Subject: Stringing and layup line for small solar module factories

Hello,

We equip small factories that make solar modules. Many still solder cells by hand, and breakage and wages eat their margin. We want a solar cell stringer and layup machine that solders cells into strings and lays them, sunny side down, on film-covered glass. We expect to sell 30 a year.

The work is fixed. Cells are 166 x 166 x 0.18 mm with five busbars, and arrive sunny side up in stacks of 300. Ribbon is 0.9 x 0.23 mm on spools. A module has six strings of ten cells, neighbours running opposite ways, on glass of 1730 x 1032 x 3.2 mm. Film is 0.5 mm thick and comes in rolls 1740 mm wide and 300 mm across, on 76 mm cores.

We need 1,000 cells an hour over two shifts, and at least 30 minutes between stops to load cells. Strings must lie within 0.5 mm of their place, with at least 15 mm of free ribbon at both ends. Doubtful cells and strings must be set aside.

Glass arrives at one end and leaves at the other, 900 mm above the floor. The line may take up 13 x 3.1 m and 2.6 m of height, with 3 m aisles on both sides. It must weigh under 4.5 t, and roll in through a door 2.8 m wide and 2.6 m high. The hall has 380 V three-phase with neutral at 32 A, air at 6 bar through G1/2, and 125 mm extraction duct overhead.

Nobody may reach moving or hot parts (ISO 13857). People will lean on guards with 200 N and on tables with 400 N.

Build cost should stay under €150,000. The builder is an ordinary machinery firm: it machines, cuts, forms, welds, grinds and coats metal and plastics, and has the usual outside foundries, moulders, forges, profile makers and component dealers.

Regards,
Purchasing, module equipment

**Design reasoning**

## What 1,000 cells an hour demands

One cell every 3.6 s; one module of 60 cells every 216 s. The soldering lane sets the pace, while film and glass have time to spare. Two shifts make about 4 million cell cycles a year (1,000 x 16 h x 250 days), so the long, fast axes need rolling guides.

A string with a 2 mm gap between cells and 20 mm of free ribbon at each end is 9 x 168 + 166 + 40 = 1718 mm long. It leaves 6 mm at each end of the glass. Six rows at 168 mm take 1006 of the 1032 mm.

## Fitting a stringer and a glass lane into 13 m

The cabinet is 5.1 m long and holds two lanes side by side. Glass runs left to right in the rear lane. Cells run right to left in the front lane. A gantry joins the two. Upstream stand a loading table, a film station and a transfer table, so each unit rolls in separately.

| Choice | Taken | Weighed | Why it loses |
|---|---|---|---|
| Lanes | side by side, line 11.79 m | end to end | at least one more glass length: 11.79 + 1.73 = 13.5 m |
| Soldering | infrared lamps | heated bits | bits press on 0.18 mm cells and gather flux |
| Film cut | raked blade | straight blade | 1740 x 0.5 mm at an assumed 10 MPa needs 8.7 kN |
| String transfer | linear gantry | jointed robot | costs more for a straight travel |
| Cabinet frame | welded steel tube | bolted aluminium profile | a third of the stiffness for the same section |

## Laying film across the glass

The roll width matches the glass length, so film must cross the lane. A driven roll feeds it to a jaw on a screw slide. The jaw's lip travels 1280 mm and ends 11 mm past the far edge of the glass. At 250 mm/s that takes 5.1 s each way, little out of 216 s.

The blade rises 28 mm over 1750 mm. It therefore cuts a wedge about 31 mm long, or 8 mm² of film: some 80 N at 10 MPa, against 280 N from two cylinders. The 40 mm stroke carries the highest point of the edge, 36 mm up, through the film. Horns at both ends of the blade never leave the fixed blade, and bronze gibs hold them against it.

## Five ribbons, drawn and cut together

A ribbon that joins two cells is 320 mm long: 334 mm over both cells, less 8 and 6 mm at the ends. A gripper on a 460 mm slide draws all five. A 4.5 kg spool lags behind a 1 m/s start, so each ribbon loops under a weighted dancer. Its 85 mm arm swings 90°, which moves the pulley 120 mm and lends 240 mm of ribbon.

Cutting one ribbon takes 0.9 x 0.23 x 150 MPa = 31 N. Five at once would take 155 N, over the cylinder's 140 N at 5 bar. A rake of 1.5 mm over the 172 mm blade gives 0.29 mm from one ribbon to the next, more than a ribbon's thickness, so they are cut one by one. The blade runs in slots of the anvil, which keep the gap under 0.04 mm.

## Heating a cell without cracking it

Plates under the belt stand at 120, 150 and 80 °C, for preheating, soldering and slow cooling. A cell weighs 11.6 g; from 150 to about 220 °C it takes 11.6 x 0.75 x 70 = 0.6 kJ. Four 1 kW lamps give 4 kJ in a second, so a sixth of it has to arrive.

The lamp head comes down in two stages. After 100 mm, five long-stroke pins hold the ribbons and the gripper can leave. After 120 mm, fifteen more pins press the ribbons flat.

The main steps take 0.92 s for the gripper's 920 mm, 0.8 s for the head, 1 s of soldering and 0.42 s for the belt: 3.1 s before acceleration and the short strokes of lift, jaws and shear.

## Turning and placing a string

A vacuum bar lifts the string off its belt and rolls it over. The gantry's bar takes it, turns every other string end for end, and trims its place by two cameras. The gantry travels 1740 mm, from the front place of the string tray to the farthest row. The bar is 2030 mm long and the posts stand 2240 mm apart, so it turns only near the middle.

## Servos where position matters, air elsewhere

The cost aim decides this. Straight two-position moves use guided air cylinders. Four long axes share one screw slide design. The picker runs at 1 m/s on an 800 mm screw. A 20 mm lead would need 3,000 rpm, hardly below the safe whirling speed of 15.1 x 10⁷ x 13 / 800² = 3,070 rpm (the factor 15.1 includes the usual 0.8). A 32 mm lead needs 1,875 and leaves room.

## Making 30 lines a year

| Pieces | Material | Process and what it asks |
|---|---|---|
| Cabinet, stands, station base | S235 tube | sawn, drilled, welded, powder coated; closed tubes need vents |
| Decks, station side plates | S235, 10 mm | laser cut, drilled |
| Doors, panels, housings | DC01, 1.5 mm | laser cut, folded; relieved corners |
| Conveyor rails and ties | 6063 | extruded, sawn, drilled; one rail section, 31 m a line |
| Slide blocks, arms, brackets | 6061 | milled |
| Blades, ribbon clamp jaws, gripper lip | D2 | hardened, ground or wire cut |
| Drive rollers, pull roll | S235 | turned, journals welded in, plated |
| Guide wheels, glass guides | acetal | turned, milled |
| Door windows; fixed end and flank guards | acrylic; polycarbonate | laser cut; routed |

The shared slide blocks come to 120 of each a year, too few to repay casting patterns and fixtures. The rails need about 930 m a year, which does justify a die.

Motors, drives, cylinders, guides, screws, bearings, belts, lamps, valves, cameras and safety devices are bought.

## Order of assembly

1. Weld the frame and hang the electric panel.
2. Fit out the stringer deck aside and pass it in through the right end; do the same with the outfeed deck through the left.
3. Add the gantry and glass lane, then lay cables and hoses.
4. Build the film station and connect it.
5. Fit doors, panels and roof, then set up the tables.

## Check against the brief

| Target | Verdict |
|---|---|
| 1,000 cells/h, two shifts | to be tested; the main steps take 3.1 of 3.6 s, before acceleration and short strokes; stops to load cells shorten the 3.6 s further, so a full timing chart must come first |
| 30 min between cell loadings | met: two baskets of 300 last 36 min |
| Strings within 0.5 mm | to be tested |
| 15 mm of free ribbon | met: 20 mm |
| Doubtful work set aside | met: a cell tray and a string place |
| Glass at 900 mm | met on all four conveyors |
| 13 x 3.1 x 2.6 m | met: 11.79 x 2.79 x 2.35 m with doors and hood shut |
| Under 4.5 t | to be tested; estimate 3.55 t |
| Rolls through the door | met: cabinet 2.48 m over its handles, 2.35 m high |
| Hall supplies | met: 12 kW of 21 kW (√3 x 380 x 32), G1/2 inlets, 125 mm collar |
| ISO 13857 | missed at the exit and the flank guards, the rest to be tested; the exit slot is 16 mm high, with the roller about 140 mm behind as fitted, but up to 50 mm nearer once its belts are drawn up, which would miss the 120 mm that such a slot needs. Before release, the exit guard must become a closed box that holds the slot 40 mm further out: 140 - 50 + 40 = 130 mm. It must also cover the two 22 mm holes to the belts' draw bolts just below, which let a finger as near the roller. The buyer's next conveyor then starts that much later. The model still lacks this box and leaves both holes open. The slot under the flank guards is 12 mm high over the belt but 17 mm over its rails, which needs 120 mm, and the draw bar's ends pass 74 mm behind it. A closed steel box, 100 mm wide, along the outside of each guard's foot must make that 174 mm. On the left, it needs this width to reach across the gap between two belts to the level part of the loading belt. It isn't drawn yet |
| Leaning, 200 and 400 N | missed at the flank guards, the rest to be tested; 8 mm polycarbonate, 688 mm high and held only at its ends, some 1.4 m apart, bows by about 200 x 1400³ / (48 x 2300 x 29,400) = 170 mm, and the draw bar is 66 mm away. The top edges need a 30 mm steel tube, and the feet the steel box named above |
| €150,000 | not costed, so a priced parts list is needed before release; served by air cylinders, the shared slide, stock tube and catalogue units |

Weak spots that remain:

- Opening a windowed door to load cells stops the line.
- The cabinet's end doors open only once the transfer table is wheeled out 2.4 m to the rear, where it blocks part of the aisle. Whether the buyer allows that is still to be asked.
- The three wide belts must be elastic ones; a stiff fabric belt would overload the 20 mm journals.
- The lamp head's arm relies on a fan. A 75 °C cut-out trips if it overheats.
- The ribbon cylinders make millions of strokes a year, so their seals are wear parts.

design.py (build123d, millimetres) builds the pieces and their assembly, and ends with product, the parts list, where each made piece names the folder of its shop programs. Its other words: bodies: what moves as one, the first standing still; joins: how the copies of a body hold; joints: a tree, each at 0 in the pose drawn; stops: copies that meet at the end of a range; loops: pins that close a linkage; couples: gears, screws, belts and cables; followers: pushed along until they touch; springs: their two ends; cables: drawn only; order: each copy with the way it comes from, and how far; show: about six seconds of the product at work; beside: lies by the product; carries: the load of its use; yearly: how many are made in a year; spec: the ratings, loads, sizes and flows of such a product; drives: what moves each axis; tools: tool points with their payload; harnesses: wires and cables with their ends, holds and runs, cut to length. Part 1 of 12:

FILE: design.py
"""Solar cell stringer and layup line: loading table, film station, transfer table, and the stringer and layup cabinet.

x runs with the glass, y to the rear; the origin is on the floor under the cabinet's front left corner.
"""

import math
from collections import defaultdict, namedtuple
from contextlib import contextmanager

from build123d import *


# A piece's name and main sizes. Its origin is the middle of its underside, or, if it is round, lies on its axis.
Piece = namedtuple("Piece", "name x y z")


# -------------------- Sizes --------------------
# The work
LINE_Z = 900  # top of the glass belts
LANE_Y = 1550  # middle of the glass lane
CELL, CELL_PITCH, STRING_CELLS = 166, 168, 10
BUSBARS = [33.2 * k for k in range(-2, 3)]
GLASS_L, GLASS_W, GLASS_T = 1730, 1032, 3.2  # the film stands 5 over each end

# Stock, screws and paint
SHEET = 1.5
VENT_D = 5  # in a tube that is welded shut
INTERFERENCE = 0.02  # of a bearing or hub in its seat or on its shaft
FEATHER_W, FEATHER_RISE, KEYWAY_DEPTH = 5, 2, 2.3  # DIN 6885 key of shafts from 12 to 17
PITCH = {3: 0.5, 4: 0.7, 5: 0.8, 6: 1, 8: 1.25, 10: 1.5, 12: 1.75, 16: 2}
FINE_PITCH = 1  # of sensor barrels and lock nuts
CLEARANCE = {3: 3.4, 4: 4.5, 5: 5.5, 6: 6.6, 8: 9, 10: 11}
CAP_HEAD = {3: 5.5, 4: 7, 5: 8.5, 6: 10, 8: 13, 10: 16}
BUTTON_HEAD = {4: 7.6, 5: 9.5, 6: 10.5}
SCREW_LENGTHS = {"Cap": {3: (6,), 4: (12, 16, 20, 30), 5: (12, 16, 20, 30, 35, 40, 70), 6: (10, 16, 20, 25, 40, 65), 8: (16, 20, 25, 35, 65), 10: (30,)},
                 "Button": {4: (8,), 5: (10, 20)}, "Flat": {4: (10, 16), 5: (16,), 6: (20,)}, "Hex": {8: (50, 60, 80)}}  # as stocked, by head and thread
SCREW_NORM = {"Cap": "ISO4762", "Button": "ISO7380", "Flat": "ISO10642", "Hex": "ISO4017"}
HEX_HEAD = {8: (13, 5.3)}
OFF_WHITE, MID_GREY, DARK_GREY, TEAL = "#e4e3dc paint", "#969c9c paint", "#57575a paint", "#55b8b2 paint"
BLUE_PANE, BELT_BLUE = "#1238e0 clear", "#6c7396 rubber"

# Belt conveyors: heights are counted from the top of the belt
ROLLER_D, BELT_T, JOURNAL_D = 76, 2, 20
CLOTH_T = 0.3  # of the soldering belt, which the heat crosses in under a second
ROLLER_Z = -BELT_T - ROLLER_D / 2
RAIL_W, RAIL_H, RAIL_DROP = 30, 80, 85
RAIL_VOIDS = ((12, 35), (57, 72))  # heights of the rail profile's two voids
ROLLER_INSET, FLANGE_BOLTS, KEY_INSET = 48, 71, 30
# An idler's place from its rail's end with the belt as fitted, and how far it can be let back and drawn out
Take_up = namedtuple("Take_up", "inset back out")
TAKE_UP, LANE_TAKE_UP, OUTFEED_TAKE_UP = Take_up(ROLLER_INSET, 8, 12), Take_up(70, 15, 50), Take_up(38, 8, 16)
ROLLER_BORE, PLUG_D, PLUG_L, CROWN, KEY_FLOOR = 70, 69.8, 20, 0.4, 6.5
JOURNAL_ROOT = 2.5  # radius between a journal and its plug
SLOT_W = JOURNAL_D + 0.2  # of an idler's take-up slot
WIDE, NARROW = 1210, 210  # between the rails
LONG_L, SHORT_L, LANE_L, OUTFEED_L, SOLDER_L = 2350, 1840, 4980, 2520, 1420
LOADING_X, TRANSFER_X, LANE_X = -5415, -944, 2500  # middles of the two tables and of the lane through the cabinet
WHEEL_OUT = 2400
STAND_TUBE, STAND_WALL, STAND_Z = 50, 2, 122
LONG_STAND, SHORT_STAND = 1280, 1100  # from leg to leg
STAND_EARTH_Z = 770  # the earth stud on the front right leg
CASTER_H, CASTER_WHEEL_D, CASTER_TRAIL, CASTER_INSET = 110, 80, 25, 160
CASTER_LIFT, FOOT_STUD = 5, 37  # standing on its feet, a unit has its casters off the floor and 25 of thread in hand
LONG_RAIL = Piece("Long rail", LONG_L, RAIL_W, RAIL_H)
SHORT_RAIL = Piece("Short rail", SHORT_L, RAIL_W, RAIL_H)
LANE_RAIL = Piece("Lane rail", LANE_L, RAIL_W, RAIL_H)
OUTFEED_RAIL = Piece("Outfeed rail", OUTFEED_L, RAIL_W, RAIL_H)
SOLDER_RAIL = Piece("Solder rail", SOLDER_L, RAIL_W, RAIL_H)
TAKE_UPS = {LANE_RAIL: LANE_TAKE_UP, OUTFEED_RAIL: OUTFEED_TAKE_UP}
WIDE_TIE = Piece("Wide tie", 30, WIDE, 60)
NARROW_TIE = Piece("Narrow tie", 30, NARROW, 60)
LONG_BED = Piece("Long bed", LONG_L - 200, WIDE - 4, 4)
SHORT_BED = Piece("Short bed", SHORT_L - 200, WIDE - 4, 4)
OUTFEED_BED = Piece("Outfeed bed", OUTFEED_L - 200, NARROW - 4, 4)
BED_TIES = {LONG_BED: (4, 650), SHORT_BED: (3, 690), OUTFEED_BED: (4, 670)}  # count and pitch
BELT_RUNNER = Piece("Belt runner", LANE_L - 220, 60, 25)
LONG_BELT = Piece("Long belt", LONG_L, WIDE - 14, BELT_T)
SHORT_BELT = Piece("Short belt", SHORT_L, WIDE - 14, BELT_T)
LANE_BELT = Piece("Lane belt", LANE_L + ROLLER_INSET - LANE_TAKE_UP.inset, 50, BELT_T)
OUTFEED_BELT = Piece("Outfeed belt", OUTFEED_L + ROLLER_INSET - OUTFEED_TAKE_UP.inset, NARROW - 14, BELT_T)
SOLDER_BELT = Piece("Solder belt", SOLDER_L, NARROW - 14, CLOTH_T)
SUCTION_YS, SUCTION_D, SUCTION_PITCH = [(a + b) / 2 for a, b in zip(BUSBARS, BUSBARS[1:])], 3, CELL_PITCH / 2  # its holes lie between the ribbons
WIDE_ROLLER_TUBE = Piece("Wide roller tube", ROLLER_D, WIDE - 6, ROLLER_D)
NARROW_ROLLER_TUBE = Piece("Narrow roller tube", ROLLER_D, NARROW - 6, ROLLER_D)
DRIVE_JOURNAL = Piece("Drive journal", JOURNAL_D, 96, JOURNAL_D)
PLAIN_JOURNAL = Piece("Plain journal", JOURNAL_D, 58, JOURNAL_D)
ROLLER_KEY = Piece("Roller key", 6, 40, 6)
WIDE_IDLER_AXLE = Piece("Wide idler axle", JOURNAL_D, WIDE + 2 * RAIL_W - 4, JOURNAL_D)
WIDE_IDLER = Piece("Wide idler", ROLLER_D, WIDE - 6, ROLLER_D)
NARROW_IDLER_AXLE = Piece("Narrow idler axle", JOURNAL_D, NARROW + 2 * RAIL_W - 4, JOURNAL_D)
NARROW_IDLER = Piece("Narrow idler", ROLLER_D, NARROW - 6, ROLLER_D)
FLANGE_BEARING = Piece("Flange bearing", 90, 22, 55)
FLANGE_BEARING_RING = Piece("Flange bearing ring", 28, 22, 28)
TABLE_GEARMOTOR = Piece("Table gearmotor", 94, 63, 80)
TABLE_GEARMOTOR_OUTPUT = Piece("Table gearmotor output", 32, 66, 32)
LANE_GEARMOTOR = Piece("Lane gearmotor", 94, 63, 80)
LANE_GEARMOTOR_OUTPUT = Piece("Lane gearmotor output", 32, 66, 32)
ROLLER_SERVO = Piece("Roller servo", 94, 63, 80)
ROLLER_SERVO_OUTPUT = Piece("Roller servo output", 32, 66, 32)
STAND_LEG = Piece("Stand leg", STAND_TUBE, STAND_TUBE, LINE_Z - RAIL_DROP - 8 - STAND_Z)
LONG_STAND_RAIL = Piece("Long stand rail", LONG_STAND - STAND_TUBE, 40, 40)
SHORT_STAND_RAIL = Piece("Short stand rail", SHORT_STAND - STAND_TUBE, 40, 40)
STAND_CROSS_RAIL = Piece("Stand cross rail", 40, WIDE + RAIL_W - STAND_TUBE, 40)
STAND_MIDDLE_RAIL = Piece("Stand middle rail", 40, WIDE + RAIL_W - 40, 40)
LEG_PAD = Piece("Leg pad", 130, 56, 8)
DOCK_SOCKET = Piece("Dock socket", 230, 60, 40)
DOCK_PLUG = Piece("Dock plug", 130, 30, DOCK_SOCKET.z)
DOCK_X, DOCK_FOOT, DOCK_LAP, DOCK_PINS = -1830, 70, 60, (-20, 20)  # the middle of the contacts; lengths of a foot and of the mating faces
CABLE_RAMP = Piece("Cable ramp", 2560, 220, 35)
RAMP_X, RAMP_CHANNEL = -1180, (44, 28)
FOOT_PLATE = Piece("Foot plate", CASTER_INSET + 50, 50, 12)
LEVELLING_FOOT = Piece("Levelling foot", 70, 70, CASTER_H)
CASTER = Piece("Caster", 56, 48, CASTER_H - CASTER_LIFT)  # one piece, as the units work standing on their feet
CABINET_FOOT_PLATE = Piece("Cabinet foot plate", CASTER_INSET + 80, 80, FOOT_PLATE.z)
MACHINE_CASTER = Piece("Machine caster", 78, 72, CASTER.z)  # the load stays within the shoulder that it bears on; one piece
CASTER_STEMS = {CASTER: 12, MACHINE_CASTER: 16}

# Guided cylinders, actuators and screw slides
Bore = namedtuple("Bore", "d guide_d guide_x gap screw screw_x newtons")  # force at 0.5 MPa
BORE_25, BORE_20, BORE_12 = Bore(25, 16, 32, 6, 6, 18, 220), Bore(20, 12, 27, 6, 5, 15.5, 140), Bore(12, 8, 20.5, 5, 4, 11.5, 50)
HOSE_D, PORT_DEPTH = 6, 4  # push-in ports
MOTOR_SOCKET, SERVO_SOCKET, ROLLER_SOCKET, ISLAND_SOCKET = (0, -88, -135), (-108, 0, 33), (-145, -32, 44), (9.5, -18, 60)  # on the bought units
TABLE_SOCKET, MOTOR_EARTH = (-25, -86, -118), (-25, -86, -88)
ACTUATOR_SOCKET, TRIM_SOCKET = (-150, 0, 22), (-200, 0, 22)
ACTUATOR_STROKE, ACTUATOR_H, ACTUATOR_SCREWS = 100, 45, ((-33, -17), (133, 17))
GUIDE_H, GUIDE_PITCH, BLOCK_SCREWS = 30, 60, (25, 16)  # size 20 profile rail
SLIDE_W, SLIDE_BASE_T, SLIDE_H, SLIDE_END = 110, 15, 80, 65  # SLIDE_END: from the saddle's last place to a bearing block
SLIDE_RAIL_Y, SLIDE_MOUNT_Y, SCREW_Y, SCREW_Z = -27, 47, 24, 46
SADDLE_SCREWS = (37, 45)
RIDGE_W, RIDGE_H = 8, 3
SADDLE_LUG, NUT_SEAT, PILOT_D, PILOT_DEPTH, COUPLING_ROOM = 23, 28, 50, 4, 53  # COUPLING_ROOM: its depth in the slide head
HOIST_STROKE, LEAD_STROKE, PICKER_STROKE, DRAW_STROKE = 320, 460, 670, 1280
PULLER_LIFT = 10  # lifted, the gripper passes 7 under the raised pins and cups
HEAD_STROKE, CATCH_REACH, FIRST_STAGE_L = 120, 20, 130  # the lamp head's first stage ends short by the reach of its catch pins; length of that stage's barrel
SHORT_CYLINDER = Piece("Short cylinder", 83, 36, 57)
SHORT_CYLINDER_ROD = Piece("Short cylinder rod", 81, 30, 10)
KNIFE_CYLINDER = Piece("Knife cylinder", 83, 36, 77)
KNIFE_CYLINDER_ROD = Piece("Knife cylinder rod", 81, 30, 10)
LONG_CYLINDER = Piece("Long cylinder", 83, 36, 137)
LONG_CYLINDER_ROD = Piece("Long cylinder rod", 81, 30, 10)
HEAD_CYLINDER = Piece("Head cylinder", 83, 36, 157)
HEAD_CYLINDER_ROD = Piece("Head cylinder rod", 81, 30, 10)
FIRST_STAGE_PORT = (0, -HEAD_CYLINDER.y / 2, 10 - HEAD_CYLINDER.z - FIRST_STAGE_L)
JAW_CYLINDER = Piece("Jaw cylinder", 58, 26, 39)
JAW_CYLINDER_ROD = Piece("Jaw cylinder rod", 56, 22, 8)
RIBBON_CYLINDER = Piece("Ribbon cylinder", 83, 36, 47)
RIBBON_CYLINDER_ROD = Piece("Ribbon cylinder rod", 81, 30, 10)
LIFT_CYLINDER = Piece("Lift cylinder", 93, 42, 57)
LIFT_CYLINDER_ROD = Piece("Lift cylinder rod", 91, 38, 10)
SIDE_PORTED, CHECKED = (JAW_CYLINDER, RIBBON_CYLINDER), (KNIFE_CYLINDER, LONG_CYLINDER, HEAD_CYLINDER, LIFT_CYLINDER)  # CHECKED: with a pilot check valve
HOSE_FITTING = Piece("Hose fitting", 10, 10, 16)
SWIVEL_FITTING = Piece("Swivel fitting", 12, 12, 24)
HOT_ELBOW = Piece("Hot elbow", 10, 18, 26)  # y and z: its outlet
FITTING_THREAD = (5, 4)  # M5 x 4, sealed by a washer under the hexagon
ACTUATOR = Piece("Actuator", 290, 50, 35)
ACTUATOR_TABLE = Piece("Actuator table", 50, 50, 10)
TRIM_SLIDE = Piece("Trim slide", 390, 80, ACTUATOR.z)
TRIM_TABLE = Piece("Trim table", 150, TRIM_SLIDE.y, ACTUATOR_TABLE.z)
RUNNER_W = {ACTUATOR: 20, TRIM_SLIDE: 42}
TRIM_SCREWS, BAR_SCREWS = (82, 30), (60, 14)  # half pitches of the four screws over the trim slide, and of the four under it
GUIDE_BLOCK = Piece("Guide block", 92, 44, GUIDE_H)
SLIDE_SADDLE = Piece("Slide saddle", 90, SLIDE_W, SLIDE_H - SLIDE_BASE_T - GUIDE_H)
BALL_NUT = Piece("Ball nut", 52, 48, 40)
FAST_BALL_NUT = Piece("Fast ball nut", *BALL_NUT[1:])
# Lead, and rated and peak thrust from the 1.27 N m servo. The long screws take lead 32, which keeps them under 0.8 of their whirling speed.
BALL_SCREWS = {BALL_NUT: (20, 350, 1000), FAST_BALL_NUT: (32, 220, 620)}
SLIDE_HEAD = Piece("Slide head", 70, SLIDE_W, 62)
SLIDE_TAIL = Piece("Slide tail", 20, SLIDE_W, 62)
SCREW_BEARING_INNER = Piece("Screw bearing inner", 17.1, 17.1, 12)
SCREW_BEARING_OUTER = Piece("Screw bearing outer", 28, 28, SCREW_BEARING_INNER.z)
BALL_ROWS, BALL_BAND, RACE_D = (3.5, 8.5), 3, 15.6  # each row of balls is drawn as a band on the outer ring
FLOATING_SEAT = SCREW_BEARING_OUTER.x + 0.02
BEARING_COVER = Piece("Bearing cover", 4, 56, 36)
LOCK_NUT = Piece("Lock nut", 22, 22, 8)
SCREW_END_D, SHOULDER_BORE, COVER_SCREWS, TAIL_FLOAT = 12, 24, 20, 2  # TAIL_FLOAT: room behind the far bearing, which slides in its seat
COUPLING = Piece("Coupling", 34, 30, 30)
SERVO = Piece("Servo", 145, 60, 60)
SERVO_SHAFT = Piece("Servo shaft", 30, 14, 14)
BUFFER = Piece("Buffer", 16, 16, 20)
HOIST_BASE = Piece("Hoist base", HOIST_STROKE + 2 * SLIDE_END + SLIDE_HEAD.x + SLIDE_TAIL.x, SLIDE_W, SLIDE_BASE_T)
HOIST_GUIDE = Piece("Hoist guide", HOIST_STROKE + 2 * SLIDE_END - 10, 20, 17.5)
HOIST_BALL_SCREW = Piece("Hoist ball screw", HOIST_STROKE + 2 * SLIDE_END, 16, 16)
LEAD_BASE = Piece("Lead base", LEAD_STROKE + 2 * SLIDE_END + SLIDE_HEAD.x + SLIDE_TAIL.x, SLIDE_W, SLIDE_BASE_T)
LEAD_GUIDE = Piece("Lead guide", LEAD_STROKE + 2 * SLIDE_END - 10, 20, 17.5)
LEAD_BALL_SCREW = Piece("Lead ball screw", LEAD_STROKE + 2 * SLIDE_END, 16, 16)
PICKER_BASE = Piece("Picker base", PICKER_STROKE + 2 * SLIDE_END + SLIDE_HEAD.x + SLIDE_TAIL.x, SLIDE_W, SLIDE_BASE_T)
PICKER_GUIDE = Piece("Picker guide", PICKER_STROKE + 2 * SLIDE_END - 10, 20, 17.5)
PICKER_BALL_SCREW = Piece("Picker ball screw", PICKER_STROKE + 2 * SLIDE_END, 16, 16)
DRAW_BASE = Piece("Draw base", DRAW_STROKE + 2 * SLIDE_END + SLIDE_HEAD.x + SLIDE_TAIL.x, SLIDE_W, SLIDE_BASE_T)
DRAW_GUIDE = Piece("Draw guide", DRAW_STROKE + 2 * SLIDE_END - 10, 20, 17.5)
DRAW_BALL_SCREW = Piece("Draw ball screw", DRAW_STROKE + 2 * SLIDE_END, 16, 16)

# Cabinet
CAB_L, CAB_W, CAB_H = 5100, 2400, 2200
TUBE, TUBE_WALL = 80, 4
BASE_Z, WAIST_Z, SILL_Z, BAR_Z, RUNWAY_Z, LINTEL_Z = STAND_Z, 735, 950, 1170, 1620, 1840  # undersides of the beams
BAY = (CAB_L - TUBE) / 3
UPPER_POSTS = [TUBE / 2 + k * BAY for k in range(4)]
LOWER_POSTS = [TUBE / 2, 1800, 3300, CAB_L - TUBE / 2]
OUTER_BAY, MIDDLE_BAY = LOWER_POSTS[1] - LOWER_POSTS[0] - TUBE, LOWER_POSTS[2] - LOWER_POSTS[1] - TUBE  # clear widths
UPPER_CLEAR, LOWER_CLEAR = LINTEL_Z - SILL_Z - TUBE, SILL_Z - BASE_Z - TUBE
DOOR_T, DOOR_GAP, DOOR_HEEL, PIVOT_SHOULDER = 25, 4, 16, 6  # DOOR_HEEL: from the pivot to the near edge
WINDOW_W, WINDOW_H, WINDOW_R, WINDOW_X = 530, 600, 120, 355
HANDLE_PEGS, HANDLE_INSET, LATCH_INSET, LATCH_RISE = 120, 63, 55, 70
DECK_Z, BEARER_YS = 825, (120, 840)
VENT_Y, VENT_XS, EXHAUST_X, DUCT_D = 300, (390, 1350, 1600, 4080), 1870, 125
LANE_GAP = (LANE_Y - 660, LANE_Y + 660)  # where the glass conveyor passes the end walls
LAY_DOWN_X, BASKET_YS = 3828, (230, 425)
CONTROLS_Y, SCREEN_Z, STOP_Z, ISOLATOR_Z = 500, 1500, 1310, 1190
LEAD_HOLE, ENTRY_Y, ENTRY_HOLE, LUG_SEAT = 20, 760, 50, 6  # ways for cables, and the collar of an earth stud
FILTERS_AT, FILTER_HOLE = ((-400, 260), (400, 480)), 177  # fan and outlet in the middle rear panel
CORNER_POST = Piece("Corner post", TUBE, TUBE, CAB_H - BASE_Z)
UPPER_POST = Piece("Upper post", TUBE, TUBE, CAB_H - SILL_Z - 2 * TUBE)
LOWER_POST = Piece("Lower post", TUBE, TUBE, LOWER_CLEAR)
BASE_BEAM = Piece("Base beam", CAB_L - 2 * TUBE, TUBE, TUBE)
SILL_BEAM = Piece("Sill beam", *BASE_BEAM[1:])
REAR_BASE_BEAM = Piece("Rear base beam", *BASE_BEAM[1:])
REAR_SILL_BEAM = Piece("Rear sill beam", *BASE_BEAM[1:])
HEAD_BEAM = Piece("Head beam", *BASE_BEAM[1:])
LINTEL = Piece("Lintel", BAY - TUBE, TUBE, TUBE)
ROOF_SPINE = Piece("Roof spine", *LINTEL[1:])
CROSS_BEAM = Piece("Cross beam", TUBE, CAB_W - 2 * TUBE, TUBE)
LANE_BEAM = Piece("Lane beam", TUBE, CAB_W - 2 * TUBE, TUBE)
END_BAR = Piece("End bar", *CROSS_BEAM[1:])
END_DOOR_BEAM = Piece("End door beam", *CROSS_BEAM[1:])
BEACON_BEAM = Piece("Beacon beam", *CROSS_BEAM[1:])
OUTER_BEARER = Piece("Outer bearer", OUTER_BAY, TUBE, TUBE)
MIDDLE_BEARER = Piece("Middle bearer", MIDDLE_BAY, TUBE, TUBE)
RUNWAY = Piece("Runway", CAB_L - 20, TUBE, 120)
OUTER_FLOOR = Piece("Outer floor", OUTER_BAY + 60, CAB_W - 2 * TUBE - 2, SHEET)
MIDDLE_FLOOR = Piece("Middle floor", MIDDLE_BAY + 60, CAB_W - 2 * TUBE - 2, SHEET)
LAYUP_DECK = Piece("Layup deck", CAB_L / 2 - TUBE - 4, BEARER_YS[1] - BEARER_YS[0] + TUBE - 4, DECK_Z - WAIST_Z - TUBE)
STRINGER_DECK = Piece("Stringer deck", *LAYUP_DECK[1:])
FASCIA = Piece("Fascia", CAB_L, SHEET, CAB_H - LINTEL_Z)
REAR_PANEL = Piece("Rear panel", CAB_L / 3 - 1, SHEET, SILL_Z + TUBE - BASE_Z)
VENT_PANEL = Piece("Vent panel", *REAR_PANEL[1:])
FILTER_FAN = Piece("Filter fan", 204, 95, 204)
OUTLET_FILTER = Piece("Outlet filter", 204, 30, 204)
ENTRY_GROMMET = Piece("Entry grommet", 60, 60, 12)
EARTH_STUD = Piece("Earth stud", 16, 16, 18)
TRIM_STRIP = Piece("Trim strip", CAB_L, 3, TUBE)
POST_COVER = Piece("Post cover", TUBE, SHEET, UPPER_CLEAR)
END_FASCIA = Piece("End fascia", SHEET, CAB_W, CAB_H - LINTEL_Z)
END_APRON = Piece("End apron", SHEET, CAB_W, BAR_Z + TUBE - 2 * TUBE_WALL - WAIST_Z)
EXIT_UPPER_PANEL = Piece("Exit upper panel", SHEET, CAB_W, CAB_H - SILL_Z)
EXIT_LOWER_PANEL = Piece("Exit lower panel", SHEET, CAB_W, SILL_Z - BASE_Z - 1)
LAYUP_ROOF = Piece("Layup roof", CAB_L / 3 - 1, CAB_W, SHEET)
MIDDLE_ROOF = Piece("Middle roof", *LAYUP_ROOF[1:])
STRINGER_ROOF = Piece("Stringer roof", *LAYUP_ROOF[1:])
VENT_COLLAR = Piece("Vent collar", DUCT_D, DUCT_D, 70)
EXHAUST_COLLAR = Piece("Exhaust collar", DUCT_D, DUCT_D, 110)
BEACON = Piece("Beacon", 110, 110, 150)
WINDOW_DOOR = Piece("Window door", LINTEL.x / 2 - 1.5 * DOOR_GAP, DOOR_T, UPPER_CLEAR - 2 * DOOR_GAP - 0.5)
WINDOW_PANE = Piece("Window pane", WINDOW_W + 40, 5, WINDOW_H + 40)
OUTER_DOOR = Piece("Outer door", OUTER_BAY / 2 - 1.5 * DOOR_GAP, DOOR_T, LOWER_CLEAR - 2 * DOOR_GAP - 0.5)
MIDDLE_DOOR = Piece("Middle door", MIDDLE_BAY / 2 - 1.5 * DOOR_GAP, DOOR_T, OUTER_DOOR.z)
END_DOOR_LEFT = Piece("End door left", CROSS_BEAM.y / 2 - 1.5 * DOOR_GAP, DOOR_T, OUTER_DOOR.z - SILL_Z + WAIST_Z)
END_DOOR_RIGHT = Piece("End door right", *END_DOOR_LEFT[1:])
PIVOT_SCREW = Piece("Pivot screw", 16, 16, 7)
DOOR_HANDLE = Piece("Door handle", 28, 40, 140)
LATCH = Piece("Latch", 36, 22, 140)
LATCH_CAM = Piece("Latch cam", 16, 4, 36)  # z: from its spindle to its tip
LOCK_Z, KEEPER_STEM, KEEPER_HEAD, KEEPER_EAR = 45, 40, 22, 16  # LOCK_Z: the spindle over the latch's middle
DOOR_KEEPER = Piece("Door keeper", 136, 10, PIVOT_SHOULDER - SHEET + OUTER_DOOR.z / 2 - LOCK_Z + LATCH_CAM.z - 0.25)
END_KEEPER = Piece("End keeper", *DOOR_KEEPER[1:3], DOOR_KEEPER.z - (SILL_Z - WAIST_Z) / 2 - LATCH_RISE)
DOOR_SWITCH = Piece("Door switch", 88, 25, 25)
SWITCH_TARGET = Piece("Switch target", 60, 21, 24)
SWITCH_X, TARGET_DROP = 50, 9  # from the doors' meeting edges, and from the lintel
UPPER_PANE_Z, PANE_LAP = BAR_Z + 35, 30
SLOT_Y, SLOT_Z = 290, LINE_Z + 20  # front and lower edge of the opening under the end bar
LOWER_END_PANE = Piece("Lower end pane", 8, CAB_W - TUBE - SLOT_Y + 2 * PANE_LAP, BAR_Z - SLOT_Z + 2 * PANE_LAP)
UPPER_END_PANE = Piece("Upper end pane", LOWER_END_PANE.x, CAB_W - 2 * (TUBE - PANE_LAP), LINTEL_Z + 2 * PANE_LAP - UPPER_PANE_Z)
GLASS_SLOT = 12  # over the belts
EXIT_GUARD = Piece("Exit guard", 3, 1380, 135)
EXIT_GUARD_Z, EXIT_SLOT, SOCKET_HOLE = LINE_Z - 24, (1100, 16), 22  # SOCKET_HOLE: the way to a draw bolt of the glass lane
PANE_GRIP = Piece("Pane grip", 22, 40, 100)
PANE_GRIPS_AT, GRIP_RIM = ((-930, 505), (930, 505)), 4
SCREEN = Piece("Screen", 40, 290, 220)
STOP_BUTTON = Piece("Stop button", 68, 68, 75)
ISOLATOR = Piece("Isolator", 100, 80, 100)
MAINS_INLET = Piece("Mains inlet", 85, 85, 58)
INLET_Y, INLET_Z, INLET_HOLE, INLET_REAR, INLET_SCREWS = 660, 420, 58, 40, 35

DECK_XS, DECK_Y = (CAB_L / 2 - 1 - LAYUP_DECK.x / 2, CAB_L / 2 + 1 + LAYUP_DECK.x / 2), sum(BEARER_YS) / 2

# Film station: x is counted from its middle
STATION_X, STATION_W, STATION_INSIDE, SIDE_T = -3265, 1940, 1770, 10
STATION_FRONT, STATION_REAR, STATION_H = -350, 880, 1600
EAVES_Z, RIDGE_Y = 1300, 450  # where the hood's slope starts and ends
HOOD_ANGLE = math.degrees(math.atan2(STATION_H - EAVES_Z, RIDGE_Y - STATION_FRONT))
HOOD_SLOPE = math.hypot(STATION_H - EAVES_Z, RIDGE_Y - STATION_FRONT)
STATION_TUBE, STATION_WALL, STATION_BELT_X, STATION_LEG_X, DRAW_POST_Y = 60, 4, 210, 600, 2290
LOWER_BEAM_Z, UPPER_BEAM_Z, STATION_FASCIA_Z = 845, 945, 1060
WHEEL_AT, WHEEL_COUNT, WHEEL_PITCH, WHEEL_BORE, WHEEL_CHAMFER = (-275, 915), 13, 125, JOURNAL_D - 0.08, 1.5
SILL_LOW, SILL_HIGH, SILL_XS = 530, 680, (560, 780)  # the lower panel's notch
FILM_AT, PULL_AT, DEFLECTOR_AT = (-100, 1170), (300, 1150), (560, 981)  # y and z of the rolls
FILM_Z, KNIFE_Y, DRAW_Y, DRAW_BEAM_Z = 950, 750, 845, 1230
BLADE_GAP, BLADE_RISE, BLADE_RAKE, BLADE_BEVEL = 0.05, 8, 28, 30  # the edge rises by the rake from one end to the other
KNIFE_BAR_Z = FILM_Z + 46
CHUTE_KNEE, CHUTE_SLOPE, CHUTE_ANGLE = 545, 280, 45
STAY_ON_HOOD, STAY_ON_PLATE = (-130, -45), (-400, -242)  # the gas spring's eyes, along and across the shut hood
HOOD_SWITCH_Y = -330  # along the shut hood
BACK_Y, BOX_X, BOX_Z, BOX_RAIL_Z = -265, -30, 590, 745  # face of the back plate, and the box on it
WINDOW_AT, SLING_HOLE_AT, STOP_AT, RESET_AT = (260, 520), (700, 1450), (250, 1440), (480, 1565)  # y and z on the side plates and housings
NIP_HOLE_AT, SERVO_HOLE_AT, SWITCH_HOLE_AT, KNIFE_HOLE_AT, HOSE_HOLE_AT = (374, 1349), (666, 1310), (228, 1477), (733, 1145), (327, 1405)  # for cables
SENSOR_NOTCH_Z, DUCT_Y, DUCT_Z = 1025, -303, 562
SENSOR_Y, SENSOR_Z, SCANNER_Z = 1080, 1075, 300
SENSOR_XS = GLASS_L / 2 - 102, GLASS_L / 2 - 2  # at the first the belt drops to a tenth of its speed; at the second it stops, within 2
CHAIN_X, CHAIN_R, CHAIN_Z = 30, 60, DRAW_BEAM_Z + 71  # the energy chain's plane, bend and lower run
LINK_PITCH, TONGUE, TONGUE_T = 30, 20, 4  # of an energy chain: its links, and the tongue at each end that the hoses are tied to
G_HALF, AIR_PORT = (20.955, 1.814), (-30, 130)  # air inlet, ISO 228 G1/2
SUPPLY_D, REGULATOR_PORT, GALLERY_AT, VALVE_PITCH, VALVE_PORT_ZS = 8, 40, (-11, 10), 19, (5.5, 14.5)  # air ways
BLADE_SCREWS, LIP_SCREWS = [240 * k - 840 for k in range(8)], (-750, 0, 750)
HORN_W, HORN_L = 8, 17  # the moving blade's horns, which never leave the fixed blade
COVER_Y, LEDGE_Y, LEDGE_W, LEDGE_Z = KNIFE_Y + 39, KNIFE_Y + 9, 36, FILM_Z - 1.5  # the guards behind the knife leave a slot of 7 for the film
NIP_XS, KNIFE_XS, JAW_XS = (-200, 200), (-500, 500), (-450, 450)  # cylinders
NIP_SPARE = 7  # stroke in hand with the nip shut, twice what its yoke bends
STATION_RUNNER = Piece("Station runner", STATION_TUBE, 2640, STATION_TUBE)
STATION_CROSS_MEMBER = Piece("Station cross member", STATION_INSIDE - 2 * STATION_TUBE, STATION_TUBE, STATION_TUBE)
STATION_LEG = Piece("Station leg", STAND_TUBE, STAND_TUBE, STAND_LEG.z - STATION_TUBE)
DRAW_POST = Piece("Draw post", STATION_TUBE, STATION_TUBE, DRAW_BEAM_Z - LEG_PAD.z - STAND_Z - STATION_TUBE)
POST_CAP = Piece("Post cap", 120, 70, LEG_PAD.z)
DRAW_BEAM = Piece("Draw beam", 120, 1760, 60)
LEFT_SIDE_PLATE = Piece("Left side plate", SIDE_T, STATION_REAR - STATION_FRONT, STATION_H - STAND_Z)
RIGHT_SIDE_PLATE = Piece("Right side plate", *LEFT_SIDE_PLATE[1:])
LEFT_HOUSING = Piece("Left housing", (STATION_W - STATION_INSIDE) / 2 - SIDE_T, LEFT_SIDE_PLATE.y, STATION_H - CASTER_H)
RIGHT_HOUSING = Piece("Right housing", *LEFT_HOUSING[1:])
HOUSING_POST = Piece("Housing post", 13, 13, LEFT_HOUSING.x - SHEET)
LOWER_FRONT_BEAM = Piece("Lower front beam", STATION_INSIDE, 40, 80)
UPPER_FRONT_BEAM = Piece("Upper front beam", STATION_INSIDE, 40, 80)
NIP_BEAM = Piece("Nip beam", STATION_INSIDE, 40, 80)
KNIFE_BRIDGE = Piece("Knife bridge", STATION_INSIDE, 40, 80)
ANVIL_BEAM = Piece("Anvil beam", STATION_INSIDE, 40, 80)
DRAW_CARRIER = Piece("Draw carrier", STATION_INSIDE, 40, 80)
NIP_YOKE = Piece("Nip yoke", STATION_INSIDE - 26, 30, 60)
KNIFE_BAR = Piece("Knife bar", STATION_INSIDE - 26, 30, 60)
DRAW_BAR = Piece("Draw bar", STATION_INSIDE - 52, 30, 60)  # a finger's room at each end
WHEEL_SHAFT = Piece("Wheel shaft", JOURNAL_D, STATION_INSIDE + 70, JOURNAL_D)
GUIDE_WHEEL = Piece("Guide wheel", 50, 84, 50)
PULL_ROLL_TUBE = Piece("Pull roll tube", ROLLER_D, STATION_INSIDE - 6, ROLLER_D)
PULL_ROLL_JOURNAL = Piece("Pull roll journal", JOURNAL_D, 76, JOURNAL_D)
NIP_AXLE = Piece("Nip axle", JOURNAL_D, NIP_YOKE.x, JOURNAL_D)
NIP_ROLLER = Piece("Nip roller", 60, NIP_YOKE.x - 4, 60)
NIP_CHEEK = Piece("Nip cheek", 10, 34, 95)
DEFLECTOR_AXLE = Piece("Deflector axle", JOURNAL_D, STATION_INSIDE, JOURNAL_D)
DEFLECTOR = Piece("Deflector", 60, STATION_INSIDE - 10, 60)
FIXED_BLADE = Piece("Fixed blade", STATION_INSIDE - 4, 50, 10)
MOVING_BLADE = Piece("Moving blade", FIXED_BLADE.x, 85, 6)
KNIFE_GIB = Piece("Knife gib", 10, 38, 54)
KNIFE_COVER = Piece("Knife cover", STATION_INSIDE, 22, 110)
FILM_BRIDGE = Piece("Film bridge", STATION_INSIDE / 2 - KNIFE_GIB.x - 1, 100, 50)  # one of two halves
DRAW_HANGER = Piece("Draw hanger", SLIDE_W, 90, 200)
LOWER_FILM_JAW = Piece("Lower film jaw", DRAW_BAR.x, 78, 5)
UPPER_FILM_JAW = Piece("Upper film jaw", DRAW_BAR.x, 44, 8)
FILM_CHUTE = Piece("Film chute", STATION_INSIDE, KNIFE_Y - FIXED_BLADE.y - 1 - CHUTE_KNEE, 25)  # y: its level lip
CHAIN_DRIVER = Piece("Chain driver", 90, 130, 400)
CHAIN_END = Piece("Chain end", 44, 20, 25)  # its pins are left out
DRAW_CHAIN = Piece("Draw chain", 24, DRAW_STROKE / 2, 22)
SENSOR_ARM = Piece("Sensor arm", 24, 196, 12)  # its stem
GLASS_SENSOR = Piece("Glass sensor", 12, 12, 60)
AREA_SCANNER = Piece("Area scanner", 80, 80, 80)
GLASS_GUIDE = Piece("Glass guide", 1200, (WIDE - GLASS_W) / 2 + RAIL_W - 1, 20)  # 1 clear of the glass
GUIDE_LEAD_IN, GUIDE_STEP = 250, 6
CRADLE = Piece("Cradle", 10, 120, 100)
FILM_SHAFT = Piece("Film shaft", 76, STATION_INSIDE + 120, 76)
FILM_JOURNAL, FILM_CONE, FILM_COLLAR = 30, (70, 10), (56, 4)  # diameter and length of a guide cone and of an end collar
FILM_PLAY, CONE_GAP = 0.5, 2  # of a shoulder to its cradle, which it meets on a lead-in of 3; of a cone to its side plate
FILM_SLOT, FILM_MOUTH_Z, SLING_NOTCH = 34, 1362, (58, 130)  # the journals' way down a side plate and where it flares; the slings' way through a housing
FILM_SLOT_TOP = EAVES_Z + (FILM_AT[0] - STATION_FRONT) * math.tan(math.radians(HOOD_ANGLE))
HOOD_EAR = Piece("Hood ear", 82, SLING_NOTCH[1] + 20, 24)
EAR_RISE = 4  # of its top over the hood
FILM_ROLL = Piece("Film roll", 300, 1740, 300)
STATION_LOWER_PANEL = Piece("Station lower panel", STATION_INSIDE, DOOR_T, SILL_HIGH - CASTER_H)
STATION_FASCIA = Piece("Station fascia", STATION_INSIDE, DOOR_T, 215)
FASCIA_LUG = Piece("Fascia lug", 50, 3, STATION_FASCIA_Z - UPPER_BEAM_Z - 25)
STATION_TOP = Piece("Station top", STATION_INSIDE, STATION_REAR - RIDGE_Y, 110)
HOOD = Piece("Hood", STATION_INSIDE - 2 * DOOR_GAP - 0.5, round(HOOD_SLOPE) - 8, DOOR_T)
HOOD_PANE = Piece("Hood pane", HOOD.x - 60, HOOD.y - 130, 4)
KNIFE_GUARD = Piece("Knife guard", STATION_INSIDE + 4 * SIDE_T, 5, 455)
GUARD_HOLE_D = 8
GUARD_POST = Piece("Guard post", 40, 40, STATION_H - STATION_TOP.z - STAND_Z - STATION_TUBE)
GUARD_CLEAT = Piece("Guard cleat", 80, 45, KNIFE_GUARD.z)
FLANK_GUARD = Piece("Flank guard", 8, DRAW_POST_Y + STATION_TUBE / 2 + 15 - STATION_REAR - KNIFE_GUARD.y, STATION_H - LINE_Z - GLASS_SLOT)
GUARD_WALL, CLEAT_T, FLANK_X, FLANK_SCREW = 3, 4, STATION_INSIDE / 2 + 40, 32  # FLANK_X: a flank guard's inner face; FLANK_SCREW: from a cleat's back
RESET_BUTTON = Piece("Reset button", 40, 40, 60)
BUTTON_HOLE, BUTTON_REAR = 22.3, 22  # IEC 60947-5-1
HOOD_KNOB = Piece("Hood knob", 50, 50, 45)
STAY_LUG = Piece("Stay lug", 4, 60, 56)
STAY_PIVOT = Piece("Stay pivot", 16, 16, 16)
HOOD_STAY = Piece("Hood stay", 5.8, 251, 18)
HOOD_STAY_ROD = Piece("Hood stay rod", 8, 281, 8)
STAY_BOTTOM, STAY_GLAND, STAY_PISTON = 33, 8, 10  # lengths inside the gas spring
STAY_LENGTHS = STAY_BOTTOM + HOOD_STAY_ROD.y, HOOD_STAY.y - STAY_GLAND + HOOD_STAY_ROD.y - STAY_PISTON  # from eye to eye, in and out
ION_BLOWER = Piece("Ion blower", 190, 70, 190)
REGULATOR = Piece("Regulator", 60, 50, 125)
VALVE_ISLAND = Piece("Valve island", 190, 40, 85)
STATION_BACK_PLATE = Piece("Station back plate", 1420, 3, LOWER_BEAM_Z + 40 - 500)
STATION_BOX = Piece("Station box", 790, 70, 250)
BOX_POST = Piece("Box post", 13, 13, STATION_BOX.y - SHEET)
CABLE_DUCT = Piece("Cable duct", 380, 60, 45)
STATION_RAIL = Piece("Station rail", 720, 7.5, 35)
FILM_DRIVE = Piece("Film drive", 170, 58, 90)
BELT_DRIVE = Piece("Belt drive", 130, 58, 90)
BUS_COUPLER = Piece("Bus coupler", 150, 58, 90)
AIR_UNIT = Piece("Air unit", 110, 70, 220)
DUMP_VALVE = Piece("Dump valve", 45, 60, 80)
DUMP_SOCKET = (0, AIR_PORT[0], DUMP_VALVE.z - 20)

HOOD_PANE_Y, HOOD_REACH = DOOR_HEEL - 50 - HOOD_PANE.y / 2, DOOR_HEEL + 2 * DOOR_GAP
BOX_POST_XS = (17 - STATION_BOX.x / 2, STATION_BOX.x / 2 - 17)
SENSOR_ARM_X = FLANK_X - CLEAT_T - SENSOR_ARM.x / 2
STAY_SEAT = SHEET + STAY_LUG.x - HOOD.x / 2
CHAIN_START = DRAW_Y + DRAW_HANGER.y / 2 + CHAIN_DRIVER.y - CHAIN_END.y

# Stringer, which runs from right to left in the front lane
STRING_Y, STRING_Z = 690, 1050  # middle and top of its belts
OUTFEED_X, SOLDER_X = 1355, 3340  # middles of its two conveyors
SOLDER_AT = LAY_DOWN_X - CELL_PITCH
COOLING_X, COOLING_TIES = 3160, 500
PULLER_X, PULLER_Y, PULLER_Z, PULLER_LIFT_XS = 3737, 910, 990, (3450, 4130)
LEAD_START, SHEAR_X, CLAMP_X, ARM_Z = 3354, 3944, 4004, STRING_Z + 6
RIBBON_L, STRING_LEAD = 320, 20  # from 8 inside the far edge of one cell to 6 inside that of the next; what stands over a string's end cells
SHEAR_GIVE, SHEAR_GUIDES = 18, ((-70, 40), (150, 30))
PICKER_START, PICKER_Z, PICKER_POST_YS = 900, 1305, (190, 480)
CELL_T, CUP_H, BASKET_Y = 0.2, 20, sum(BASKET_YS) / 2
SPOOL_WALL_X, SPOOL_WALL_Y, FLUX_X, COMB_XS = 4595, 815, 4275, (4355, 4195)
SPOOLS_AT = [(4405, 1560), (4580, 1380), (4635, 1560), (4810, 1380), (4865, 1560)]
DANCERS_AT = [(4510 + 115 * k, 935) for k in range(5)]
DANCER_REACH, DANCER_SWING = 85, 90  # a dancer's loop stores 240 of ribbon
SENSED_REACH, SENSED_ANGLE = 50, math.radians(35)  # under the level: the arm covers its sensor in the lowest quarter of its swing
DANCER_SENSORS_AT = [(round(x - SENSED_REACH * math.cos(SENSED_ANGLE)), round(z - SENSED_REACH * math.sin(SENSED_ANGLE))) for x, z in DANCERS_AT]
RIBBON_Z, PULLEY_ROOT = ARM_Z + 2, 30  # the ribbons' level under the combs
TANK_WALL, PICKER_CUPS, PICKER_PORT, LEAD_CHAIN_Y, PYROMETER_AT = 8, 48, (36, 7), 1036, (0, BUSBARS[-1])
ZONE_XS, SUCTION_X = (LAY_DOWN_X, SOLDER_AT, COOLING_X), 45  # the zones, and their suction ports
TRESTLE = Piece("Trestle", 50, NARROW + 2 * RAIL_W, STRING_Z - RAIL_DROP - DECK_Z)
TRESTLE_T = 4
HEATED_PLATE = Piece("Heated plate", CELL, NARROW - 6, 20)
SUCTION_DROP = CLOTH_T + HEATED_PLATE.z + HOT_ELBOW.z  # how far under the belt the suction hoses leave
COOLING_PLATE = Piece("Cooling plate", 830, NARROW - 6, HEATED_PLATE.z)
INSULATOR = Piece("Insulator", 50, NARROW - 10, BELT_RUNNER.z - HEATED_PLATE.z)
HEATER_BORE, HEATER_X, HEATER_Y, HEATER_Z = 10, 0, 12, 7.5  # reamed; the cartridge's cold end stands out into the rail
HEATER = Piece("Heater", HEATER_BORE - 0.04, 220, HEATER_BORE - 0.04)
PULLER_BRACKET = Piece("Puller bracket", 90, 70, 134)
PULLER_BRACKET_T = 12
PULLER_BED = Piece("Puller bed", 1050, 120, 15)
LEADING_ARM = Piece("Leading arm", 12, 380, 64)
SHEAR_ARM = Piece("Shear arm", 12, 275, 64)
TRAILING_ARM = Piece("Trailing arm", 12, 350, 64)
LOWER_JAW = Piece("Lower jaw", 40, 200, 4)
UPPER_JAW = Piece("Upper jaw", 20, 150, 8)
JAW_PAD = Piece("Jaw pad", 5, UPPER_JAW.y, 2)  # 90 Shore A: each ribbon sinks in by 0.1 to 0.2, so that thick and thin are held alike
JAW_GAP = 4  # open; shut, the cylinders have 6 of stroke in hand
GRIPPER_LIP = Piece("Gripper lip", 75, *LOWER_JAW[2:])
GRIPPER_JAW = Piece("Gripper jaw", 50, *UPPER_JAW[2:])
SHEAR_ANVIL = Piece("Shear anvil", 45, *LOWER_JAW[2:])
SHEAR_BLADE = Piece("Shear blade", 29, 172, 12)
PAD_CLEAR = 1  # of the shut blade's pad over the anvil
SHEAR_PLAY, ANVIL_SET = 0.02, 0.5  # on each side of the blade in the anvil's slots; each way of the anvil on its screws
EAR_XS, EAR_Y, EAR_H = (14, 32.5), 78, 20  # the anvil's guide ears, and their inner faces
SHEAR_EDGE, SHEAR_RAKE = (15 + SHEAR_PLAY, UPPER_JAW.z - SHEAR_BLADE.z), 1.5  # the edge's low end; raked, it cuts one ribbon at a time with 31 N
GUIDE_SLOT = (1.1, 0.8, 0.2)  # width, height and corner radius, for a ribbon of 0.9 x 0.23
LIP_RAMP, LIP_NOSE = (5, 1.5), 16  # the nose passes between the anvil's ears
BALL_BUSHING = Piece("Ball bushing", 15, 15, 45)  # LM8LUU
SHEAR_GAP = CLAMP_X - SHEAR_X - SHEAR_ARM.x
SHEAR_GUIDE = Piece("Shear guide", 12, 12, SHEAR_GAP + BALL_BUSHING.z)
GUIDE_STUB, GUIDE_PIN_D = 9, 8
SHEAR_SPRING = Piece("Shear spring", 15.4, 15.4, SHEAR_GAP)
STEADY_STUD = Piece("Steady stud", 12, 12, 24)
STEADY_WHEEL = Piece("Steady wheel", 40, 40, 14)
SPOOL_WALL = Piece("Spool wall", 830, 12, 830)
WALL_BRACKET = Piece("Wall bracket", 500, 50, 134)
SPOOL_MOTOR = Piece("Spool motor", 90, 120, 90)
SPOOL_MOTOR_W, SPOOL_SOCKET_Y = 57, 100
DANCER_SENSOR = Piece("Dancer sensor", 12, 12, 25)
SENSOR_NOSE = SPOOL_WALL.y - 0.5
SPOOL_SPINDLE = Piece("Spool spindle", 16, 300, 16)
SPINDLE_FLAT = 6.5  # from the axis
RIBBON_SPOOL = Piece("Ribbon spool", 160, 100, 160)
SPOOL_COLLAR = Piece("Spool collar", 40, 10, 40)
SPOOL_SHOULDER = STRING_Y + BUSBARS[-1] + RIBBON_SPOOL.y / 2 - SPOOL_WALL_Y - SPOOL_WALL.y  # the rearmost spool lies against it
DANCER_ARM = Piece("Dancer arm", DANCER_REACH + 24, 5.8, 24)
DANCER_PIN = Piece("Dancer pin", 12, 220, 12)
PULLEY_POST = Piece("Pulley post", DANCER_PIN.x, DANCER_PIN.x, 210)
PULLEY_HUB = Piece("Pulley hub", 22, 20, 22)
RIBBON_PULLEY = Piece("Ribbon pulley", 36, 10, 36)
DANCER_BORE, DANCER_TAIL, DANCER_PRESS = 10, 10, 0.05
DANCER_TAIL_D, DANCER_SLOT, DANCER_STEP = 8, 10, 0.3  # DANCER_STEP: how far the pin's seat ends inside the arm
DANCER_HUB_D, DANCER_SHOULDER, DANCER_END_PLAY = 22, STAY_PIVOT.z, 0.2
DANCER_BUSH = Piece("Dancer bush", 14, 14, 15)
RIBBON_COMB = Piece("Ribbon comb", 25, 25, 210)
COMB_ROOT, COMB_GROOVE, COMB_STUB = 20, 1.5, 12
FLUX_TANK = Piece("Flux tank", 130, 230, 45)
FLUX_WICK = Piece("Flux wick", 50, 160, 68)
WICK_FLAP = 12
BASKET_TABLE = Piece("Basket table", 220, 395, 12)
BASKET = Piece("Basket", CELL + 4, CELL + 4, 80)
LIFT_HANGER = Piece("Lift hanger", 70, 60, 220)
LIFT_RAM = Piece("Lift ram", 12, 50, 363)
LIFT_PLATEN = Piece("Lift platen", 100, 100, 6)
CELL_STACK = Piece("Cell stack", CELL, CELL, 60)
PICKER_POST = Piece("Picker post", 100, 90, 517)
SEPARATOR_BAR = Piece("Separator bar", 20, 360, 30)
STACK_SENSOR = Piece("Stack sensor", *GLASS_SENSOR[1:])
STACK_SENSOR_Y, JET_Y, JET_D, BASKET_NOTCH = 55, 78, 2, (110, 20)  # from the middle between the baskets; the notch's width and depth
PICKER_BEAM = Piece("Picker beam", 20, 910, SLIDE_W)
PICKER_SWIVEL = Piece("Picker swivel", 70, 42, 51)
PICKER_SWIVEL_OUTPUT = Piece("Picker swivel output", 36, 36, 8)
SWIVEL_PLATE = Piece("Swivel plate", 80, 34, 8)
PICKER_PLATE = Piece("Picker plate", 120, 120, 12)
PICKER_GROOVE = 8
CUP = Piece("Cup", 20, 20, CUP_H)
REJECT_TRAY = Piece("Reject tray", 212, 176, 150)
CAMERA_ARM = Piece("Camera arm", 50, 160, 340)

CAMERA = Piece("Camera", 70, 70, 90)
HEAD_POST = Piece("Head post", *PICKER_POST[1:])
POST_T, POST_RIB, RIB_ROOT = 15, 380, 10
HEAD_ARM = Piece("Head arm", 100, 244, 12)
REFLECTOR = Piece("Reflector", 160, 238, 60)
LAMP = Piece("Lamp", 12, 200, 12)
LAMP_SOCKET = Piece("Lamp socket", 150, 14, 32)
LAMP_LEAD_X, LAMP_TONGUE_T = 62, 3
HOLD_DOWN_FRAME = Piece("Hold down frame", REFLECTOR.x, REFLECTOR.y, 5)
HOLD_DOWN_PIN = Piece("Hold down pin", 6, 6, 14.5)
CATCH_BARREL = Piece("Catch barrel", 5, 5, 35)
CATCH_PIN = Piece("Catch pin", 2, 2, HOLD_DOWN_PIN.z + CATCH_REACH)
CATCH_TRAVEL, CATCH_COLLAR = CATCH_REACH + 2, (-11, -8)
HEAD_FAN = Piece("Head fan", 60, 60, 25)
CELL_STRING = Piece("Cell string", (STRING_CELLS - 1) * CELL_PITCH + CELL + 2 * STRING_LEAD, CELL, CELL_T)
PICKER_LID = Piece("Picker lid", PICKER_PLATE.x, PICKER_PLATE.y, 1)
LEAD_CHAIN = Piece("Lead chain", DRAW_CHAIN.x, LEAD_STROKE / 2, DRAW_CHAIN.z)
PICKER_CHAIN = Piece("Picker chain", DRAW_CHAIN.x, PICKER_STROKE / 2, DRAW_CHAIN.z)
PICKER_DRIVER = Piece("Picker driver", 130, 38, 105 - CELL_T)
PYROMETER = Piece("Pyrometer", *GLASS_SENSOR[1:])
SIGHT_TUBE = Piece("Sight tube", 18, 18, 50)
SIGHT_NOSE, SIGHT_BORE, SIGHT_THREAD = (10, 57), 7, 12  # the nose ends under the lamps
HEAD_THERMOSTAT = Piece("Head thermostat", 16, 16, 18)
THERMOSTAT_AT = (36, 48)
SET_SCREW = Piece("Set screw", 5, 5, 5)
DRAIN_COCK = Piece("Drain cock", 14, 14, 32)
FUME_DUCT = Piece("Fume duct", SOLDER_AT - EXHAUST_X, STRING_Y - VENT_Y, 580)
FUNNEL_D, FUNNEL_H, DUCT_SPIGOT = 250, 100, 30

HEAD_ARM_Y, REFLECTOR_HALF = 39, 90
AIR_GAP, HEAD_BOSS_D, HEAD_BOSSES = 4, 12, (36, 70)  # between reflector and arm; half pitches of the four bosses that bridge it
LAMPS_AT, PIN_XS = [(x, 32) for x in (-60, -20, 20, 60)], [48 * k - 70 for k in range(4)]  # the first row stands 5 from the ribbons' ends; the last is of catch pins
PIN_BAR, LAMP_PLAY = 10, 2  # width of a bar of the hold-down frame; room round a lamp and at each of its ends

# Turnover, gantry and glass lane
LAYUP_X, GANTRY_Y = 1350, CAB_W / 2  # the pick bar's axis as drawn
TRAY_YS, ROW_YS = (230, 420), [LANE_Y + CELL_PITCH * (k - 2.5) for k in range(6)]
TURNOVER_XS = (255, 2400)
LAID_Z = LINE_Z + GLASS_T + 0.5 + CELL_T  # top of a string on glass and film
BRIDGE_X, GANTRY_RAIL_X, RACK_X, PINION_D = 170, 155, 195, 40  # from the pick bar's axis
GANTRY_BLOCK_YS, CARRIAGE_AT, HOIST_Y, HOIST_TOP = (30, 240), (40, 135), 170, 1830
GLASS_END = LAYUP_X + GLASS_L / 2
CUP_AT, BAR_VOIDS, BAR_PORT_X, BAR_CROSS_HOLE = (45, BUSBARS[3] / 2), ((6, 22), (38, 54)), 330, 22  # a cell's two cups stand between its ribbons
SWING_SERVO_Y, GANTRY_CHAIN_X, GANTRY_CHAIN_R, GANTRY_STROKE = -62, -248, 75, ROW_YS[-1] - TRAY_YS[0]
GLASS_STOP = Piece("Glass stop", 80, 46, 26)
STOP_TOP, STOP_FACE = 8, 29  # its thickness over the cylinder, and its face from the cylinder's axis
GLASS_PUSHER = Piece("Glass pusher", 600, 51, 30)
GLASS = Piece("Glass", GLASS_L, GLASS_W, GLASS_T)
STRING_TRAY = Piece("String tray", 2040, 372, 10)
TURNOVER_BAR = Piece("Turnover bar", 2030, 50, 60)
PICK_BAR = Piece("Pick bar", *TURNOVER_BAR[1:])
BAR_PLUG = Piece("Bar plug", 12, 42.6, 18.6)
DRIVE_CARRIER = Piece("Drive carrier", 12, 230, 74)
BEARING_CARRIER = Piece("Bearing carrier", *DRIVE_CARRIER[1:])
ROTARY_ACTUATOR = Piece("Rotary actuator", 40, 127, 70)
ROTARY_ACTUATOR_TABLE = Piece("Rotary actuator table", 14, 77, 77)
BAR_FLANGE = Piece("Bar flange", 20, 77, 77)
BAR_JOURNAL = Piece("Bar journal", JOURNAL_D, JOURNAL_D, 65)
JOURNAL_STUB, VACUUM_BORE = 14, 4
BRIDGE_BEAM = Piece("Bridge beam", TUBE, CAB_W - 2 * TUBE - 20, TUBE)
RAIL_PAD = Piece("Rail pad", 70, 2080, 12)
RACK_PAD = Piece("Rack pad", *RAIL_PAD[1:])
BUFFER_LUG = Piece("Buffer lug", 60, 10, 70)
GANTRY_BUFFER = Piece("Gantry buffer", 40, 40, 40)
GANTRY_GUIDE = Piece("Gantry guide", RAIL_PAD.y, 20, 17.5)
RACK = Piece("Rack", 20, 2000, 20)
PINION = Piece("Pinion", PINION_D, PINION_D, 22)
CARRIAGE = Piece("Carriage", 460, 310, 16)
GANTRY_SERVO = Piece("Gantry servo", 90, 90, 200)
GANTRY_SERVO_SHAFT = Piece("Gantry servo shaft", 14, 14, 75)
HOIST_HANGER = Piece("Hoist hanger", SLIDE_W, 40, 260)
HOIST_COLUMN = Piece("Hoist column", 130, 15, 420)
HOIST_FOOT = Piece("Hoist foot", HOIST_COLUMN.x, 155, 15)
SWING_TABLE = Piece("Swing table", 130, 130, 45)
SWING_TABLE_OUTPUT = Piece("Swing table output", 100, 100, 12)
SWING_PLATE = Piece("Swing plate", 200, 100, 40)
CAMERA_BRACKET = Piece("Camera bracket", 40, 80, 160)
GANTRY_CHAIN = Piece("Gantry chain", 36, GANTRY_STROKE / 2, 30)
GANTRY_CHAIN_END = Piece("Gantry chain end", 56, 20, 33)  # its pins are left out
CHAIN_TRAY = Piece("Chain tray", 66, 1850, 110)

PICK_BAR_Z = LAID_Z + HOIST_STROKE + CUP_H
BRIDGE_Z, GANTRY_SPAN = RUNWAY_Z + RUNWAY.z, (TRAY_YS[0] - GANTRY_Y, ROW_YS[-1] - GANTRY_Y)
